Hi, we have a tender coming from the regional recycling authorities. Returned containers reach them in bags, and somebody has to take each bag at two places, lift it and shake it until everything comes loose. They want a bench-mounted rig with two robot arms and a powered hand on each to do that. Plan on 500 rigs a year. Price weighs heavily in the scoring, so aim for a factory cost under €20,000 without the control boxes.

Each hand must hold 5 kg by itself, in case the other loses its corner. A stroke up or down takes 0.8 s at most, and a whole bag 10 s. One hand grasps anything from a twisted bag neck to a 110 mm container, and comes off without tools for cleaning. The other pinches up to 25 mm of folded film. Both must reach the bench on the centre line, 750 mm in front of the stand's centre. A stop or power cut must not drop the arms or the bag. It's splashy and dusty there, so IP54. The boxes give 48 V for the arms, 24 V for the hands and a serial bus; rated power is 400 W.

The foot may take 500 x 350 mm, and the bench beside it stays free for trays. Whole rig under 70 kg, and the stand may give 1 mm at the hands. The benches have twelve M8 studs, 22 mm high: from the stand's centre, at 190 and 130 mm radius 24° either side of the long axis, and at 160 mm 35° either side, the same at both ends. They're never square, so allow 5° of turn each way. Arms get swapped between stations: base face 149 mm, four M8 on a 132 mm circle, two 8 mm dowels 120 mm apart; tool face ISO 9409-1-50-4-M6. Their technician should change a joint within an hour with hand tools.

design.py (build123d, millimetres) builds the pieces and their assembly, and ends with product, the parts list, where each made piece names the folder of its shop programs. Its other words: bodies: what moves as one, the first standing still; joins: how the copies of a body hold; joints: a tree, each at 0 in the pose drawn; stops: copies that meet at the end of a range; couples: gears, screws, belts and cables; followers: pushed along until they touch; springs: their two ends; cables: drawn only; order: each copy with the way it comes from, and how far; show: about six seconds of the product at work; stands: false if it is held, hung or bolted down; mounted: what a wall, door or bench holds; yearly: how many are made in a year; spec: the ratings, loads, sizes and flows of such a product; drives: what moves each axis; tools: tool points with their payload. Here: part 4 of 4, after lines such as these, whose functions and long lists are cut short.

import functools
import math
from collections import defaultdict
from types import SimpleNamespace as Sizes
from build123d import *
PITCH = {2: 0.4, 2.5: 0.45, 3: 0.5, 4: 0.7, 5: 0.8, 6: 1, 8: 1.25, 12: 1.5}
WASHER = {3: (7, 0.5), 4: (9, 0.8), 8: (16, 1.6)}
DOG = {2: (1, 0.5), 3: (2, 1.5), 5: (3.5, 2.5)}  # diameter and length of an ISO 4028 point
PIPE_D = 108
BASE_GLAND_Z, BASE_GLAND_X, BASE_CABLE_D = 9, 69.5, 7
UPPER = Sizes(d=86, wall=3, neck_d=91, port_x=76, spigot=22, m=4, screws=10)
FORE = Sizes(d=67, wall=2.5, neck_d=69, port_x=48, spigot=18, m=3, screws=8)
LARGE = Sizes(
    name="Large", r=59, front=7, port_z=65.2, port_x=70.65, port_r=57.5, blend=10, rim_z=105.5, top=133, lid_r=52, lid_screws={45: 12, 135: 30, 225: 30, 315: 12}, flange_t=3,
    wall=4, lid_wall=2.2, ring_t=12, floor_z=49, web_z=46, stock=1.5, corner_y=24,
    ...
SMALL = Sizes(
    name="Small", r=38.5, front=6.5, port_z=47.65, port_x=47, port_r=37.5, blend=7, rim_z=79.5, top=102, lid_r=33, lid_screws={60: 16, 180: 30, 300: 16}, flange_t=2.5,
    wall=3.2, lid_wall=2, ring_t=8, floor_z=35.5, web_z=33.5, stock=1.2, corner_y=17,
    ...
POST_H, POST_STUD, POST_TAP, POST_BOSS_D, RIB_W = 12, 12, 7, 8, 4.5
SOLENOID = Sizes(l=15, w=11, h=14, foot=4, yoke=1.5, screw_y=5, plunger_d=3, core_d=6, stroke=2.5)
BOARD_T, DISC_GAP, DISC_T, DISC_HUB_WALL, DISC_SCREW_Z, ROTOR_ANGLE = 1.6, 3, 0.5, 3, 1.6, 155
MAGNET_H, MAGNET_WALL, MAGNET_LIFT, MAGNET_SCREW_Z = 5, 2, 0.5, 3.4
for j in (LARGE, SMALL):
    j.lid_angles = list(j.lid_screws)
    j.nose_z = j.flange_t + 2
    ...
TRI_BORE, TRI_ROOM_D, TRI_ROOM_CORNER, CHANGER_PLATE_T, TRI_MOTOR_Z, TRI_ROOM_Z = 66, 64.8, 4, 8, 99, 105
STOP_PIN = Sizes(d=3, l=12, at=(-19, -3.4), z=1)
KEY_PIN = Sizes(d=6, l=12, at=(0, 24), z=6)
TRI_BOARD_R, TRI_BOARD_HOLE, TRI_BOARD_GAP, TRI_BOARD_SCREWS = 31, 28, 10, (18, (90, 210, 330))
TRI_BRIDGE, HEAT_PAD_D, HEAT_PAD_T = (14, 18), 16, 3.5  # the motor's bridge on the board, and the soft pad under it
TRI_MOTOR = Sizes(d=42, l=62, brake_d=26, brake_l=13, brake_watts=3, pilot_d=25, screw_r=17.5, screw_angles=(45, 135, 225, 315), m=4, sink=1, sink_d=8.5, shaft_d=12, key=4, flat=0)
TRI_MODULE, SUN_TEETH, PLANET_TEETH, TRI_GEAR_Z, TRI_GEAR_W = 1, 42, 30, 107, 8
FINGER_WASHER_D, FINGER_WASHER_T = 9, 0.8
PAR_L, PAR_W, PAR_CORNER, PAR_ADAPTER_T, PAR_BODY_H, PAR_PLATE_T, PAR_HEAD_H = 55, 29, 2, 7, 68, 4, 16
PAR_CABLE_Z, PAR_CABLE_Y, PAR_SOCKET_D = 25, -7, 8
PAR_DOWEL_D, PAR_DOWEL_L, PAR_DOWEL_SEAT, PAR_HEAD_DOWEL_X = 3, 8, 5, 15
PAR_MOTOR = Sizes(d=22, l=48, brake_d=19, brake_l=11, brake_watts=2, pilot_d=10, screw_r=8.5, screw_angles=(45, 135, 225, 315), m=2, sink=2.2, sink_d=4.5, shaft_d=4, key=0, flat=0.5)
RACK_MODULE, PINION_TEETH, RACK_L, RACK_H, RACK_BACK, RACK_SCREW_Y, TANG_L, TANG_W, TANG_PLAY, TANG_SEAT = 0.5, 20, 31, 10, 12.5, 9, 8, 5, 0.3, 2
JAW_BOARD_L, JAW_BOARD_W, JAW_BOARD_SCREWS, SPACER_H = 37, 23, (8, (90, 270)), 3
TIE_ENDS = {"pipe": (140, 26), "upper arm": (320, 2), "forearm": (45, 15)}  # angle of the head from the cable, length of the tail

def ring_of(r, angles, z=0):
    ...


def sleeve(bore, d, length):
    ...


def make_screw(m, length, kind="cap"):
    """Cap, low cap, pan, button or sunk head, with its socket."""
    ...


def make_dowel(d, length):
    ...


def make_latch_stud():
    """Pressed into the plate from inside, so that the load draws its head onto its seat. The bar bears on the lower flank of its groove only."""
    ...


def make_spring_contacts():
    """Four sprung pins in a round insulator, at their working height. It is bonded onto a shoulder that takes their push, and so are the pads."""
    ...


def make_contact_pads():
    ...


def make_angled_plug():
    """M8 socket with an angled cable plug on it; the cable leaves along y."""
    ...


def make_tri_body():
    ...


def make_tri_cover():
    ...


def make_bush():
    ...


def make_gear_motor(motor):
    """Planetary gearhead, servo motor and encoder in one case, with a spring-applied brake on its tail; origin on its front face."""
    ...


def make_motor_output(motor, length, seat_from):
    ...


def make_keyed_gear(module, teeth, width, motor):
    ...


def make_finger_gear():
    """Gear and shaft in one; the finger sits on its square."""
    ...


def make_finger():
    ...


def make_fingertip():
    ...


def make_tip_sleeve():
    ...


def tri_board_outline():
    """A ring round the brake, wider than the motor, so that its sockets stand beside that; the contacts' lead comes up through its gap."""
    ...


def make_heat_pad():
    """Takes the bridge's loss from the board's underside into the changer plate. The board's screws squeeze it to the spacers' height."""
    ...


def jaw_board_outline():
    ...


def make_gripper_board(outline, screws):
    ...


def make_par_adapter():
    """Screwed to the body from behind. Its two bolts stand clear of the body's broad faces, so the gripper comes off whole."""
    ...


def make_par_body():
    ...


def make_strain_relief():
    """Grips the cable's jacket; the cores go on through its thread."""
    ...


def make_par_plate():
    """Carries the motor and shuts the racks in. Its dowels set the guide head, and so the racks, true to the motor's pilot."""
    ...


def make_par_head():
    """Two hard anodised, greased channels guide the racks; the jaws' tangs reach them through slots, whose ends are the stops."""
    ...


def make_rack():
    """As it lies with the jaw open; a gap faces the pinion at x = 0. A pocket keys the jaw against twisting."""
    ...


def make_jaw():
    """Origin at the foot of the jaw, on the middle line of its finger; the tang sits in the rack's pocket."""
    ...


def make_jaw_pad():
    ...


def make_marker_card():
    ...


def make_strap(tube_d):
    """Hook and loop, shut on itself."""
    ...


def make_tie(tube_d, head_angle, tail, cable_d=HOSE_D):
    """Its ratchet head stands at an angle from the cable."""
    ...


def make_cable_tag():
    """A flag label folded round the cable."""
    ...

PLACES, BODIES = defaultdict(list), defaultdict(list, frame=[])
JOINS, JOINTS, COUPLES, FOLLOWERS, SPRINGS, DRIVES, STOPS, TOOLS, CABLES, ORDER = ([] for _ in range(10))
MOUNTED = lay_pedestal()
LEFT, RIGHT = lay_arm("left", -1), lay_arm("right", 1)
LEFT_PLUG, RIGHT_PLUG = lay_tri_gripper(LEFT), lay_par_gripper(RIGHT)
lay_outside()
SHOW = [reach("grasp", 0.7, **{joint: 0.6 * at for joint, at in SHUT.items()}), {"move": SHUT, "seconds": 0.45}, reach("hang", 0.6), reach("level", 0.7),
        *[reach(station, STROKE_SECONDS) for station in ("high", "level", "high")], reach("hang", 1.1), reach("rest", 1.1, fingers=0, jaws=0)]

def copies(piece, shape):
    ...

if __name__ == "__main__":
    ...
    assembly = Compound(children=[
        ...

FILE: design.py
        *copies("Latch stud", make_latch_stud()),  # Latch stud
        *copies("Stop pin", make_dowel(STOP_PIN.d, STOP_PIN.l)),  # Stop pin
        *copies("Key pin", make_dowel(KEY_PIN.d, KEY_PIN.l)),  # Key pin
        *copies("Spring contacts", make_spring_contacts()),  # Spring contacts
        *copies("Contact pads", make_contact_pads()),  # Contact pads
        *copies("Angled plug", make_angled_plug()),  # Angled plug
        *copies("Lobed body", make_tri_body()),  # Lobed body
        *copies("Lobed cover", make_tri_cover()),  # Lobed cover
        *copies("Body screw", make_screw(3, 10, "sunk")),  # Body screw
        *copies("Cover screw", make_screw(4, 12, "sunk")),  # Cover screw
        *copies("Cover dowel", make_dowel(3, 10)),  # Cover dowel
        *copies("Finger motor", make_gear_motor(TRI_MOTOR)),  # Finger motor
        *copies("Finger motor shaft", make_motor_output(TRI_MOTOR, TRI_GEAR_Z + TRI_GEAR_W - TRI_MOTOR_Z, TRI_GEAR_Z - TRI_MOTOR_Z)),  # Finger motor shaft
        *copies("Finger motor screw", make_screw(4, 10, "button")),  # Finger motor screw
        *copies("Sun gear", make_keyed_gear(TRI_MODULE, SUN_TEETH, TRI_GEAR_W, TRI_MOTOR)),  # Sun gear
        *copies("Finger gear", make_finger_gear()),  # Finger gear
        *copies("Finger bush", make_bush()),  # Finger bush
        *copies("Finger", make_finger()),  # Finger
        *copies("Finger screw", make_screw(3, 6)),  # Finger screw
        *copies("Finger washer", sleeve(3.2, FINGER_WASHER_D, FINGER_WASHER_T)),  # Finger washer
        *copies("Fingertip", make_fingertip()),  # Fingertip
        *copies("Fingertip screw", make_screw(4, 12)),  # Fingertip screw
        *copies("Tip sleeve", make_tip_sleeve()),  # Tip sleeve
        *copies("Gripper board", make_gripper_board(tri_board_outline(), TRI_BOARD_SCREWS)),  # Gripper board
        *copies("Thermal pad", make_heat_pad()),  # Thermal pad
        *copies("Jaw board", make_gripper_board(jaw_board_outline(), JAW_BOARD_SCREWS)),  # Jaw board
        *copies("Board spacer", sleeve(2.7, 5, SPACER_H)),  # Board spacer
        *copies("Gripper board screw", make_screw(2.5, 8)),  # Gripper board screw
        *copies("Adapter", make_par_adapter()),  # Adapter
        *copies("Adapter bolt", make_screw(6, 16, "low")),  # Adapter bolt
        *copies("Gripper body", make_par_body()),  # Gripper body
        *copies("Motor plate", make_par_plate()),  # Motor plate
        *copies("Guide head", make_par_head()),  # Guide head
        *copies("Strain relief", make_strain_relief()),  # Strain relief
        *copies("Jaw motor", make_gear_motor(PAR_MOTOR)),  # Jaw motor
        *copies("Jaw motor shaft", make_motor_output(PAR_MOTOR, PAR_PLATE_T + RACK_H - 1, PAR_PLATE_T + 1)),  # Jaw motor shaft
        *copies("Jaw motor screw", make_screw(2, 5)),  # Jaw motor screw
        *copies("Pinion", make_keyed_gear(RACK_MODULE, PINION_TEETH, RACK_H - 2, PAR_MOTOR)),  # Pinion
        *copies("Rack", make_rack()),  # Rack
        *copies("Jaw", make_jaw()),  # Jaw
        *copies("Jaw pad", make_jaw_pad()),  # Jaw pad
        *copies("Jaw screw", make_screw(3, 22)),  # Jaw screw
        *copies("Tie screw", make_screw(3, 16, "sunk")),  # Tie screw
        *copies("Head screw", make_screw(3, 25)),  # Head screw
        *copies("Gripper dowel", make_dowel(PAR_DOWEL_D, PAR_DOWEL_L)),  # Gripper dowel
        *copies("Pipe strap", make_strap(PIPE_D)),  # Pipe strap
        *copies("Upper arm strap", make_strap(UPPER.d)),  # Upper arm strap
        *copies("Forearm strap", make_strap(FORE.d)),  # Forearm strap
        *copies("Pipe tie", make_tie(PIPE_D, *TIE_ENDS["pipe"])),  # Pipe tie
        *copies("Base cable tie", make_tie(PIPE_D, *TIE_ENDS["pipe"], BASE_CABLE_D)),  # Base cable tie
        *copies("Upper arm tie", make_tie(UPPER.d, *TIE_ENDS["upper arm"])),  # Upper arm tie
        *copies("Forearm tie", make_tie(FORE.d, *TIE_ENDS["forearm"])),  # Forearm tie
        *copies("Cable tag", make_cable_tag()),  # Cable tag
        *copies("Marker card", make_marker_card()),  # Marker card
    ])

STEEL, GEAR_STEEL, BAR, EXTRUSION, CASTING = "mild steel S235", "alloy steel 42CrMo4", "aluminium 6061-T6", "aluminium 6063-T6", "aluminium A356"
CASE_STEEL, STAINLESS, STRONG_BAR = "case-hardening steel 16MnCr5", "stainless steel 304", "aluminium 7075-T6"
PEDESTAL_GREY, HOUSING_GREY, LID_BLUE, SILVER = "#b7c4b8 paint", "#4b504f paint", "#8fbcc4 plastic", "aluminium"
GRIPPER_GREY, BLACK = "#3b4048 anodised", "black anodised"
BRAKE_SOLENOID = "push solenoid 96 ohm, 2.5 mm stroke, pulls in with 1.7 N at 48 V for 50 ms, holds 4 N at 12 V 1.5 W"
FINGER_MOTOR = f"DC servo gear motor 42 mm 24 V 1.5 A, 330:1, 8 Nm, 13 Nm peak, with spring-applied brake 0.06 Nm {TRI_MOTOR.brake_watts} W"
JAW_MOTOR = f"DC servo gear motor 22 mm 24 V 0.7 A, 128:1, 1.2 Nm, 1.9 Nm peak, with spring-applied brake 0.025 Nm {PAR_MOTOR.brake_watts} W"


def made(folder, material, finish, **more):
    return {"folder": folder, "material": material, "finish": finish, **more}


def bought(name, **more):
    return {"bought": name, **more}


def thread(male, d, start, length, pitch=None):
    return {"male": male, "d": d, "pitch": pitch or PITCH[d], "from": list(start), "to": [*start[:2], start[2] + length]}


def side_thread(bore, d, z):
    """The M2 hole of a hub's set screw."""
    return {"male": False, "d": 2, "pitch": PITCH[2], "from": [bore / 2, 0, z], "to": [d / 2, 0, z]}


def gear_part(j, grams, **more):
    return bought(f"strain wave reducer SHF-{j.gear_size}-100-2SH with crossed roller bearing", finish="steel", material="steel", grams=grams, **more)


def gear_motor(name, motor, **more):
    return bought(name, material="steel", threads=[thread(False, motor.m, at, -6) for at in ring_of(motor.screw_r, motor.screw_angles)], **more)


def wave_washer(j, grams):
    return bought(f"wave spring washer {j.journal_d + 0.2:g} x {j.star_d} x {j.wave_t:g}, {j.wave_free:g} free, {j.wave_newtons} N at {j.wave_gap:g}", finish="steel", material="spring steel", grams=grams, flexible=True)


def lid_screw(length):
    return bought(f"six-lobe pan head screw ISO 14583 M3x{length} with locking patch", finish="stainless steel", material="stainless steel", grams=round(0.3 + 0.045 * length, 1), threads=[thread(True, 3, (0, 0, 0), -length)])


def link_screw(j, grams):
    return bought(f"hexagon screw M{j.m}x{j.link_l} with captive washer, A2-80", finish="stainless steel", material="stainless steel", grams=grams,
                  threads=[thread(True, j.m, (0, 0, 0), WASHER[j.m][1] - j.link_l)])

def dog_screw(m, length, grams):
    return bought(f"dog point set screw ISO 4028 M{m}x{length:g}", finish="blackened steel", material="steel", grams=grams, threads=[thread(True, m, (0, 0, 0), DOG[m][1] - length)])


def circlip(j, grams):
    return bought(f"circlip DIN 471 {j.end_d} x {j.clip_t:g}", finish="blackened steel", material="spring steel", grams=grams, flexible=True)


def lip_seal(j, grams):
    return bought(f"rotary shaft seal {j.land_d} x {j.lip_seal_d} x {j.lip_seal_w} NBR", finish="black rubber", material="rubber NBR", grams=grams)


def encoder_disc(j, grams):
    return bought(f"optical encoder code disc with index and hub, {2 * j.disc_r:g} mm", finish="chrome", material="aluminium", grams=grams,
                  threads=[side_thread(j.end_d, j.end_d + 2 * DISC_HUB_WALL, DISC_SCREW_Z)])


def magnet_ring(j, grams):
    return bought(f"absolute encoder magnet ring with hub, {j.magnet_d} mm", finish="dark grey plastic", material="aluminium", grams=grams, threads=[side_thread(j.tube_d, j.magnet_d, MAGNET_SCREW_Z)])


def keyed_plug(name, grams, colour="white"):
    return bought(f"board socket with keyed plug, {name}", finish=f"{colour} plastic", material="PA6", grams=grams)


product = {
    "name": "Dual-arm bag shaking rig",
    "yearly": 500,
    "pieces": {
        "Foot plate": made("foot_plate", STEEL, "#dfe4df paint"),
        "Gusset": made("gusset", STEEL, PEDESTAL_GREY),
        "Column": made("column", STEEL, PEDESTAL_GREY),
        "Crossbar": made("crossbar", STEEL, PEDESTAL_GREY),
        "Mount plate": made("mount_plate", STEEL, PEDESTAL_GREY),
        "Bench stud": bought("ROD M8x22", hosted=True),
        "Foot washer": bought("ISO7089 M8"),
        "Foot nut": bought("ISO7040 M8"),
        "Base bracket": made("base_bracket", BAR, SILVER),
        "Base bolt": bought("ISO4762 M8x25"),
        "Base dowel": bought("ISO2338 8x14"),
        "Base gland": bought("angled cable gland M12", finish="nickel", material="brass", grams=30, threads=[thread(True, 12, (0, 0, 0), -8)]),
        "Large housing": made("large_housing", CASTING, HOUSING_GREY),
        "Elbow housing": made("elbow_housing", CASTING, HOUSING_GREY),
        "Small housing": made("small_housing", CASTING, HOUSING_GREY),
        "Wrist housing": made("wrist_housing", CASTING, HOUSING_GREY),
        "Upper arm flange": made("upper_arm_flange", BAR, SILVER),
        "Upper arm tube": made("upper_arm_tube", EXTRUSION, SILVER),
        "Upper arm screw": bought("ISO4762 M4x16", finish="stainless steel"),
        "Upper arm dowel": bought("ISO2338 4x8"),
        "Upper tube screw": bought("ISO10642 M4x8", finish="stainless steel"),
        "Elbow counterpart": made("elbow_counterpart", CASTING, HOUSING_GREY),
        "Forearm tube": made("forearm_tube", EXTRUSION, SILVER),
        "Forearm tube screw": bought("ISO10642 M3x8", finish="stainless steel"),
        "Forearm collar": made("forearm_collar", BAR, SILVER),
        "Forearm band": made("forearm_band", "rubber NBR", "black rubber"),
        "Tool flange": made("tool_flange", BAR, SILVER),
        "Tool board": made("tool_board", "FR4", "green plastic"),
        "Tool board spacer": bought("nylon spacer 5 x 2.7 x 2", finish="white plastic", material="PA6", grams=0.03),
        "Tool board screw": bought("ISO4762 M2.5x8"),
        "Tool socket": bought("M8 panel socket 8-pin 24 V 1.5 A with cap", finish="nickel", material="brass", grams=7, threads=[thread(True, 8, (0, 0, 0), -8, 1)]),
        "Tool dowel": bought("ISO2338 6x10"),
        "Large lid": made("large_lid", "PC-ABS", LID_BLUE),
        "Large gasket": made("large_gasket", "rubber NBR", "black rubber"),
        "Large output flange": made("large_output_flange", BAR, SILVER),
        "Large wire tube": made("large_wire_tube", EXTRUSION, "aluminium"),
        "Large motor shaft": made("large_motor_shaft", "alloy steel 42CrMo4", "steel"),
        "Large end shield": made("large_end_shield", BAR, "aluminium"),
        "Large brake washer": made("large_brake_washer", "phosphor bronze", "bronze"),
        "Large brake star": made("large_brake_star", "spring steel", "blackened steel"),
        "Large thrust washer": made("large_thrust_washer", "spring steel", "blackened steel"),
        "Large PTFE ring": made("large_ptfe_ring", "PTFE", "light grey plastic", flexible=True),
        "Large flat ring": made("large_flat_ring", "rubber NBR", "black rubber"),
        "Large drive board": made("large_drive_board", "FR4", "green plastic"),
        "Large flexspline": gear_part(LARGE, 110),
        "Large circular spline": gear_part(LARGE, 270),
        "Large wave generator": gear_part(LARGE, 170),
        "Large roller outer ring": gear_part(LARGE, 380),
        "Large roller inner ring": gear_part(LARGE, 380, threads=[thread(False, LARGE.m, at, LARGE.spline_l + 1.5 - LARGE.spline_z) for at in ring_of(LARGE.spline_r, LARGE.spline_angles, LARGE.spline_z)]),
        "Large stator": bought("frameless motor 76 x 25, 48 V, 4.5 Nm peak", finish="copper", material="steel", grams=600),
        "Large rotor": bought("frameless motor 76 x 25, 48 V, 4.5 Nm peak", finish="blackened steel", material="steel", grams=125),
        "Large bearing outer ring": bought("BEARING " + LARGE.bearing),  # 2RS, clearance C3: the front one has both rings pressed, and its seals shut the grease room toward the motor
        "Large bearing inner ring": bought("BEARING " + LARGE.bearing),
        "Large wave washer": wave_washer(LARGE, 5.6),
        "Large circlip": circlip(LARGE, 1.8),
        "Large lip seal": lip_seal(LARGE, 2.5),
        "Large encoder disc": encoder_disc(LARGE, 5.5),
        "Large magnet ring": magnet_ring(LARGE, 2.2),
        "Large lead bush": bought("slit rubber cable sleeve, 6 mm bore", finish="black rubber", material="rubber", grams=0.2),
        "Large grommet": bought("slit push-in rubber grommet for a 14 mm bore", finish="black rubber", material="rubber", grams=0.2),
        "Large link screw": link_screw(LARGE, 1.9),
        "Large alignment screw": dog_screw(LARGE.key_m, LARGE.key_l, 1.7),
        "Large gear screw": bought("ISO4762 M4x30"),
        "Large flange screw": bought("ISO4762 M4x25"),
        "Small lid": made("small_lid", "PC-ABS", LID_BLUE),
        "Small gasket": made("small_gasket", "rubber NBR", "black rubber"),
        "Small output flange": made("small_output_flange", BAR, SILVER),
        "Small wire tube": made("small_wire_tube", STAINLESS, "stainless steel"),
        "Small motor shaft": made("small_motor_shaft", "alloy steel 42CrMo4", "steel"),
        "Small end shield": made("small_end_shield", BAR, "aluminium"),
        "Small brake washer": made("small_brake_washer", "phosphor bronze", "bronze"),
        "Small brake star": made("small_brake_star", "spring steel", "blackened steel"),
        "Small thrust washer": made("small_thrust_washer", "spring steel", "blackened steel"),
        "Small PTFE ring": made("small_ptfe_ring", "PTFE", "light grey plastic", flexible=True),
        "Small flat ring": made("small_flat_ring", "rubber NBR", "black rubber"),
        "Small drive board": made("small_drive_board", "FR4", "green plastic"),
        "Small flexspline": gear_part(SMALL, 40),
        "Small circular spline": gear_part(SMALL, 60),
        "Small wave generator": gear_part(SMALL, 35),
        "Small roller outer ring": gear_part(SMALL, 145),
        "Small roller inner ring": gear_part(SMALL, 130, threads=[thread(False, SMALL.m, at, SMALL.spline_l + 1.5 - SMALL.spline_z) for at in ring_of(SMALL.spline_r, SMALL.spline_angles, SMALL.spline_z)]),
        "Small stator": bought("frameless motor 50 x 14, 48 V, 1.4 Nm peak", finish="copper", material="steel", grams=160),
        "Small rotor": bought("frameless motor 50 x 14, 48 V, 1.4 Nm peak", finish="blackened steel", material="steel", grams=35),
        "Small bearing outer ring": bought("BEARING " + SMALL.bearing),  # 2RS, clearance C3: the front one has both rings pressed, and its seals shut the grease room toward the motor
        "Small bearing inner ring": bought("BEARING " + SMALL.bearing),
        "Small wave washer": wave_washer(SMALL, 1),
        "Small circlip": circlip(SMALL, 0.6),
        "Small lip seal": lip_seal(SMALL, 1),
        "Small encoder disc": encoder_disc(SMALL, 2.7),
        "Small magnet ring": magnet_ring(SMALL, 1.4),
        "Small lead bush": bought("slit rubber cable sleeve, 4 mm bore", finish="black rubber", material="rubber", grams=0.2),
        "Small grommet": bought("slit push-in rubber grommet for a 9 mm bore", finish="black rubber", material="rubber", grams=0.2),
        "Small link screw": link_screw(SMALL, 0.9),
        "Small alignment screw": dog_screw(SMALL.key_m, SMALL.key_l, 0.4),
        "Small gear screw": bought("ISO4762 M3x22"),
        "Small flange screw": bought("ISO4762 M3x16"),
        "Standoff": bought("hexagon standoff M3 x 12, stud 12", finish="zinc steel", material="steel", grams=2.4, threads=[thread(True, 3, (0, 0, 0), -POST_STUD), thread(False, 3, (0, 0, POST_H), -6)]),
        "Brake pin": made("brake_pin", "stainless steel 420", "steel"),
        "Brake spring": made("brake_spring", "spring steel", "steel"),
        "Brake solenoid": bought(BRAKE_SOLENOID, finish="zinc steel", material="steel", grams=10, threads=[thread(False, 2, (0, y, 0), 4) for y in (SOLENOID.screw_y, -SOLENOID.screw_y)]),
        "Brake plunger": bought(BRAKE_SOLENOID, finish="steel", material="steel", grams=2),
        "Solenoid screw": bought("ISO4762 M2x5"),
        "Disc read head": bought("reflective optical encoder sensor 3.3 V", finish="black plastic", material="epoxy", grams=0.1),
        "Ring read head": bought("magnetic absolute encoder sensor 3.3 V", finish="black plastic", material="epoxy", grams=0.1),
        "Disc set screw": bought("ISO4026 M2x3"),
        "Magnet set screw": dog_screw(2, MAGNET_WALL + DOG[2][1], 0.05),
        "Large power plug": keyed_plug("DF63 2-way, 15 A", 1.8),
        "Large motor plug": keyed_plug("DF63 3-way, 15 A", 2.5),
        "Small power plug": keyed_plug("Nano-Fit 2-way, 8 A", 0.8, "black"),
        "Small motor plug": keyed_plug("Nano-Fit 3-way, 8 A", 1.1, "black"),
        "Signal plug": keyed_plug("GH 3-way, 1 A", 0.2),
        "Brake plug": keyed_plug("PH 2-way, 2 A", 0.2),
        "Tool supply plug": keyed_plug("PH 2-way, side entry, 2 A", 0.2),
        "Tool signal plug": keyed_plug("GH 3-way, side entry, 1 A", 0.2),
        "Tool lead plug": keyed_plug("GH 8-way, side entry, 1 A", 0.4),
        "Finger supply plug": keyed_plug("XH 4-way, 3 A", 0.7),
        "Finger motor plug": keyed_plug("XH 8-way, 3 A", 1.3),
        "Jaw supply plug": keyed_plug("PH 4-way, 2 A", 0.4),
        "Jaw motor plug": keyed_plug("PH 8-way, 2 A", 0.8),
        "Board screw": bought("ISO4762 M3x6"),
        "Lid screw M3x12": lid_screw(12),
        "Lid screw M3x16": lid_screw(16),
        "Lid screw M3x30": lid_screw(30),
        "Changer": made("changer", BAR, SILVER),
        "Changer bolt": bought("ISO4762 M6x16"),
        "Changer plate": made("changer_plate", BAR, SILVER),
        "Latch bar": made("latch_bar", CASE_STEEL, "blackened steel"),
        "Latch spring": made("latch_spring", "spring steel", "steel"),
        "Latch stud": made("latch_stud", CASE_STEEL, "blackened steel"),
        "Stop pin": bought("ISO2338 3x12"),
        "Key pin": bought("ISO2338 6x12"),
        "Spring contacts": bought("spring-loaded connector, 4 pins, 24 V 3 A", finish="black plastic", material="PA6", grams=0.6),
        "Contact pads": bought("pad connector for spring-loaded pins, 4 pads, 24 V 3 A", finish="black plastic", material="PA6", grams=0.8),
        "Angled plug": bought("M8 panel socket with angled cable plug, 24 V 3 A", finish="#3a78b5 plastic", material="PA6", grams=12, threads=[thread(True, 8, (0, 0, 0), -6, 1)]),
        "Lobed body": made("lobed_body", CASTING, "aluminium"),
        "Lobed cover": made("lobed_cover", BAR, SILVER),
        "Body screw": bought("ISO10642 M3x10", finish="stainless steel"),
        "Cover screw": bought("ISO10642 M4x12"),
        "Cover dowel": bought("ISO2338 3x10"),
        "Finger motor": gear_motor(FINGER_MOTOR, TRI_MOTOR, finish="black paint", grams=420),
        "Finger motor shaft": bought(FINGER_MOTOR, finish="steel", material="steel", grams=21),
        "Finger motor screw": bought("ISO7380 M4x10"),
        "Sun gear": made("sun_gear", GEAR_STEEL, "steel"),
        "Finger gear": made("finger_gear", GEAR_STEEL, "steel"),
        "Finger bush": bought("flanged plain bearing 8 x 10 x 6", finish="bronze", material="sintered bronze", grams=2),
        "Finger": made("finger", STAINLESS, "stainless steel"),
        "Finger screw": bought("ISO4762 M3x6"),
        "Finger washer": bought("large washer ISO 7093 M3", finish="stainless steel", material="stainless steel", grams=0.35),
        "Fingertip": made("fingertip", BAR, SILVER),
        "Fingertip screw": bought("ISO4762 M4x12"),
        "Tip sleeve": made("tip_sleeve", "silicone", "black rubber"),
        "Gripper board": made("gripper_board", "FR4", "green plastic"),
        "Thermal pad": bought(f"thermal gap pad {HEAT_PAD_D} x {HEAT_PAD_T:g}, 5 W/mK, adhesive on one face", finish="grey rubber", material="silicone", grams=2.2),
        "Jaw board": made("jaw_board", "FR4", "green plastic"),
        "Board spacer": bought("nylon spacer 5 x 2.7 x 3", finish="white plastic", material="PA6", grams=0.1),
        "Gripper board screw": bought("ISO4762 M2.5x8"),
        "Adapter": made("adapter", BAR, SILVER),
        "Adapter bolt": bought("low head socket cap screw DIN 7984 M6x16", finish="stainless steel", material="stainless steel", grams=5.2, threads=[thread(True, 6, (0, 0, 0), -16)]),
        "Gripper body": made("gripper_body", EXTRUSION, GRIPPER_GREY),
        "Motor plate": made("motor_plate", BAR, GRIPPER_GREY),
        "Guide head": made("guide_head", BAR, BLACK),
        "Strain relief": bought("screw-in cable strain relief M8 x 1", finish="black rubber", material="PA6", grams=2, threads=[thread(True, PAR_SOCKET_D, (0, 0, 0), -8, 1)]),
        "Jaw motor": gear_motor(JAW_MOTOR, PAR_MOTOR, finish="steel", grams=118),
        "Jaw motor shaft": bought(JAW_MOTOR, finish="steel", material="steel", grams=2),
        "Jaw motor screw": bought("ISO4762 M2x5"),
        "Pinion": made("pinion", GEAR_STEEL, "steel"),
        "Rack": made("rack", GEAR_STEEL, "blackened steel"),
        "Jaw": made("jaw", STRONG_BAR, BLACK),
        "Jaw pad": made("jaw_pad", "rubber NBR", "black rubber"),
        "Jaw screw": bought("ISO4762 M3x22", finish="stainless steel"),
        "Tie screw": bought("ISO10642 M3x16"),
        "Head screw": bought("ISO4762 M3x25"),
        "Gripper dowel": bought("ISO2338 3x8"),
        "Pipe strap": bought("hook-and-loop cable strap 26 x 450", finish="black fabric", material="fabric", grams=12, flexible=True),
        "Upper arm strap": bought("hook-and-loop cable strap 26 x 350", finish="black fabric", material="fabric", grams=10, flexible=True),
        "Forearm strap": bought("hook-and-loop cable strap 26 x 300", finish="black fabric", material="fabric", grams=8, flexible=True),
        "Pipe tie": bought("cable tie 4.5 x 400", finish="white plastic", material="PA6", grams=2, flexible=True),
        "Base cable tie": bought("cable tie 4.5 x 400", finish="white plastic", material="PA6", grams=2, flexible=True),
        "Upper arm tie": bought("cable tie 4.5 x 300", finish="white plastic", material="PA6", grams=1.6, flexible=True),
        "Forearm tie": bought("cable tie 4.5 x 250", finish="white plastic", material="PA6", grams=1.3, flexible=True),
        "Cable tag": bought("cable flag label", finish="white plastic", material="PET", grams=1),
        "Marker card": made("marker_card", "PET", "white plastic"),
    },
    "bodies": BODIES,
    # Every screw in a metal thread goes in with medium thread locker, or has a locking patch. The gear units' faces are set in anaerobic flange sealant
    "joins": JOINS,
    "joints": JOINTS,
    "couples": COUPLES,
    "drives": DRIVES,
    "followers": FOLLOWERS,
    "springs": SPRINGS,
    "stops": STOPS,
    "tools": TOOLS,
    # Supply: each arm's control box gives, through the base cable, 48 V limited to 12.5 A for the motors, the run line (48 V, fused at 1 A) and the RS-485 bus.
    #   The red, black and white wires carry them from drive board to drive board, through each wire tube and side port, and on to the tool board.
    #   The elbow's board feeds the thinner wires of the wrists through a 5 A fuse; the tool board has one of 1 A.
    #   On each drive board: the motors' 48 V to the three-phase bridge and by the yellow leads to the motor (16 A peak, 11.3 A rms, large; 4 A small). An amplifier reads each phase's shunt.
    #   The run line alone feeds the rest: by a switch and the blue lead the brake solenoid (0.5 A for 50 ms, one joint after another, then chopped to 12 V),
    #   12 V from a converter for the gate drivers, and 3.3 V, 75 mA for controller, bus transceiver and both read heads, which sit on the board.
    #   Tool board: 24 V, 0.6 A from its converter, by the grey lead to the M8 socket. Its supply and its bus come by a plug each.
    #   Grippers: 24 V from the control boxes, fused at 3 A (fingers) and 1.6 A (jaws), and RS-485, by the black outside cables and the grey leads (on the left through the changer's contacts)
    #   to each gripper's board. Its bridge feeds the gear motor by the yellow lead, measures the current and limits it to what is set: at most 2.5 A (fingers) and 1.1 A (jaws).
    #   A switch on that board lifts the gear motor's brake by the same lead (0.13 and 0.08 A), only while the fingers move.
    # Stop: either button opens the two-channel relays of both boxes, which cut the motors' 48 V, the run lines and the grippers' 24 V. A turning motor can't feed a run line,
    #   so the gate drivers go dead and every brake pin rises without any software. The box's energy absorber stays on the motors' wires and holds them under 56 V.
    #   The grippers' brakes are shut by springs and hold 20 and 3.2 N m, more than their motors' peak, so a stop or a power cut leaves the grip as it is.
    "cables": CABLES,
    "order": ORDER,
    "show": SHOW,
    "stands": False,
    "mounted": MOUNTED,
    "spec": {"grams": 61000,  # two arms of 18.4 kg; pedestal and grippers are an estimate
             "volts": 48, "watts": 400, "ip": 54,  # the arms' rating; the black gripper's guides are open, IP40
             "mates": [["Tool flange-1", "PCD 50"], ["Base bracket-1", "PCD 132"]]},
}
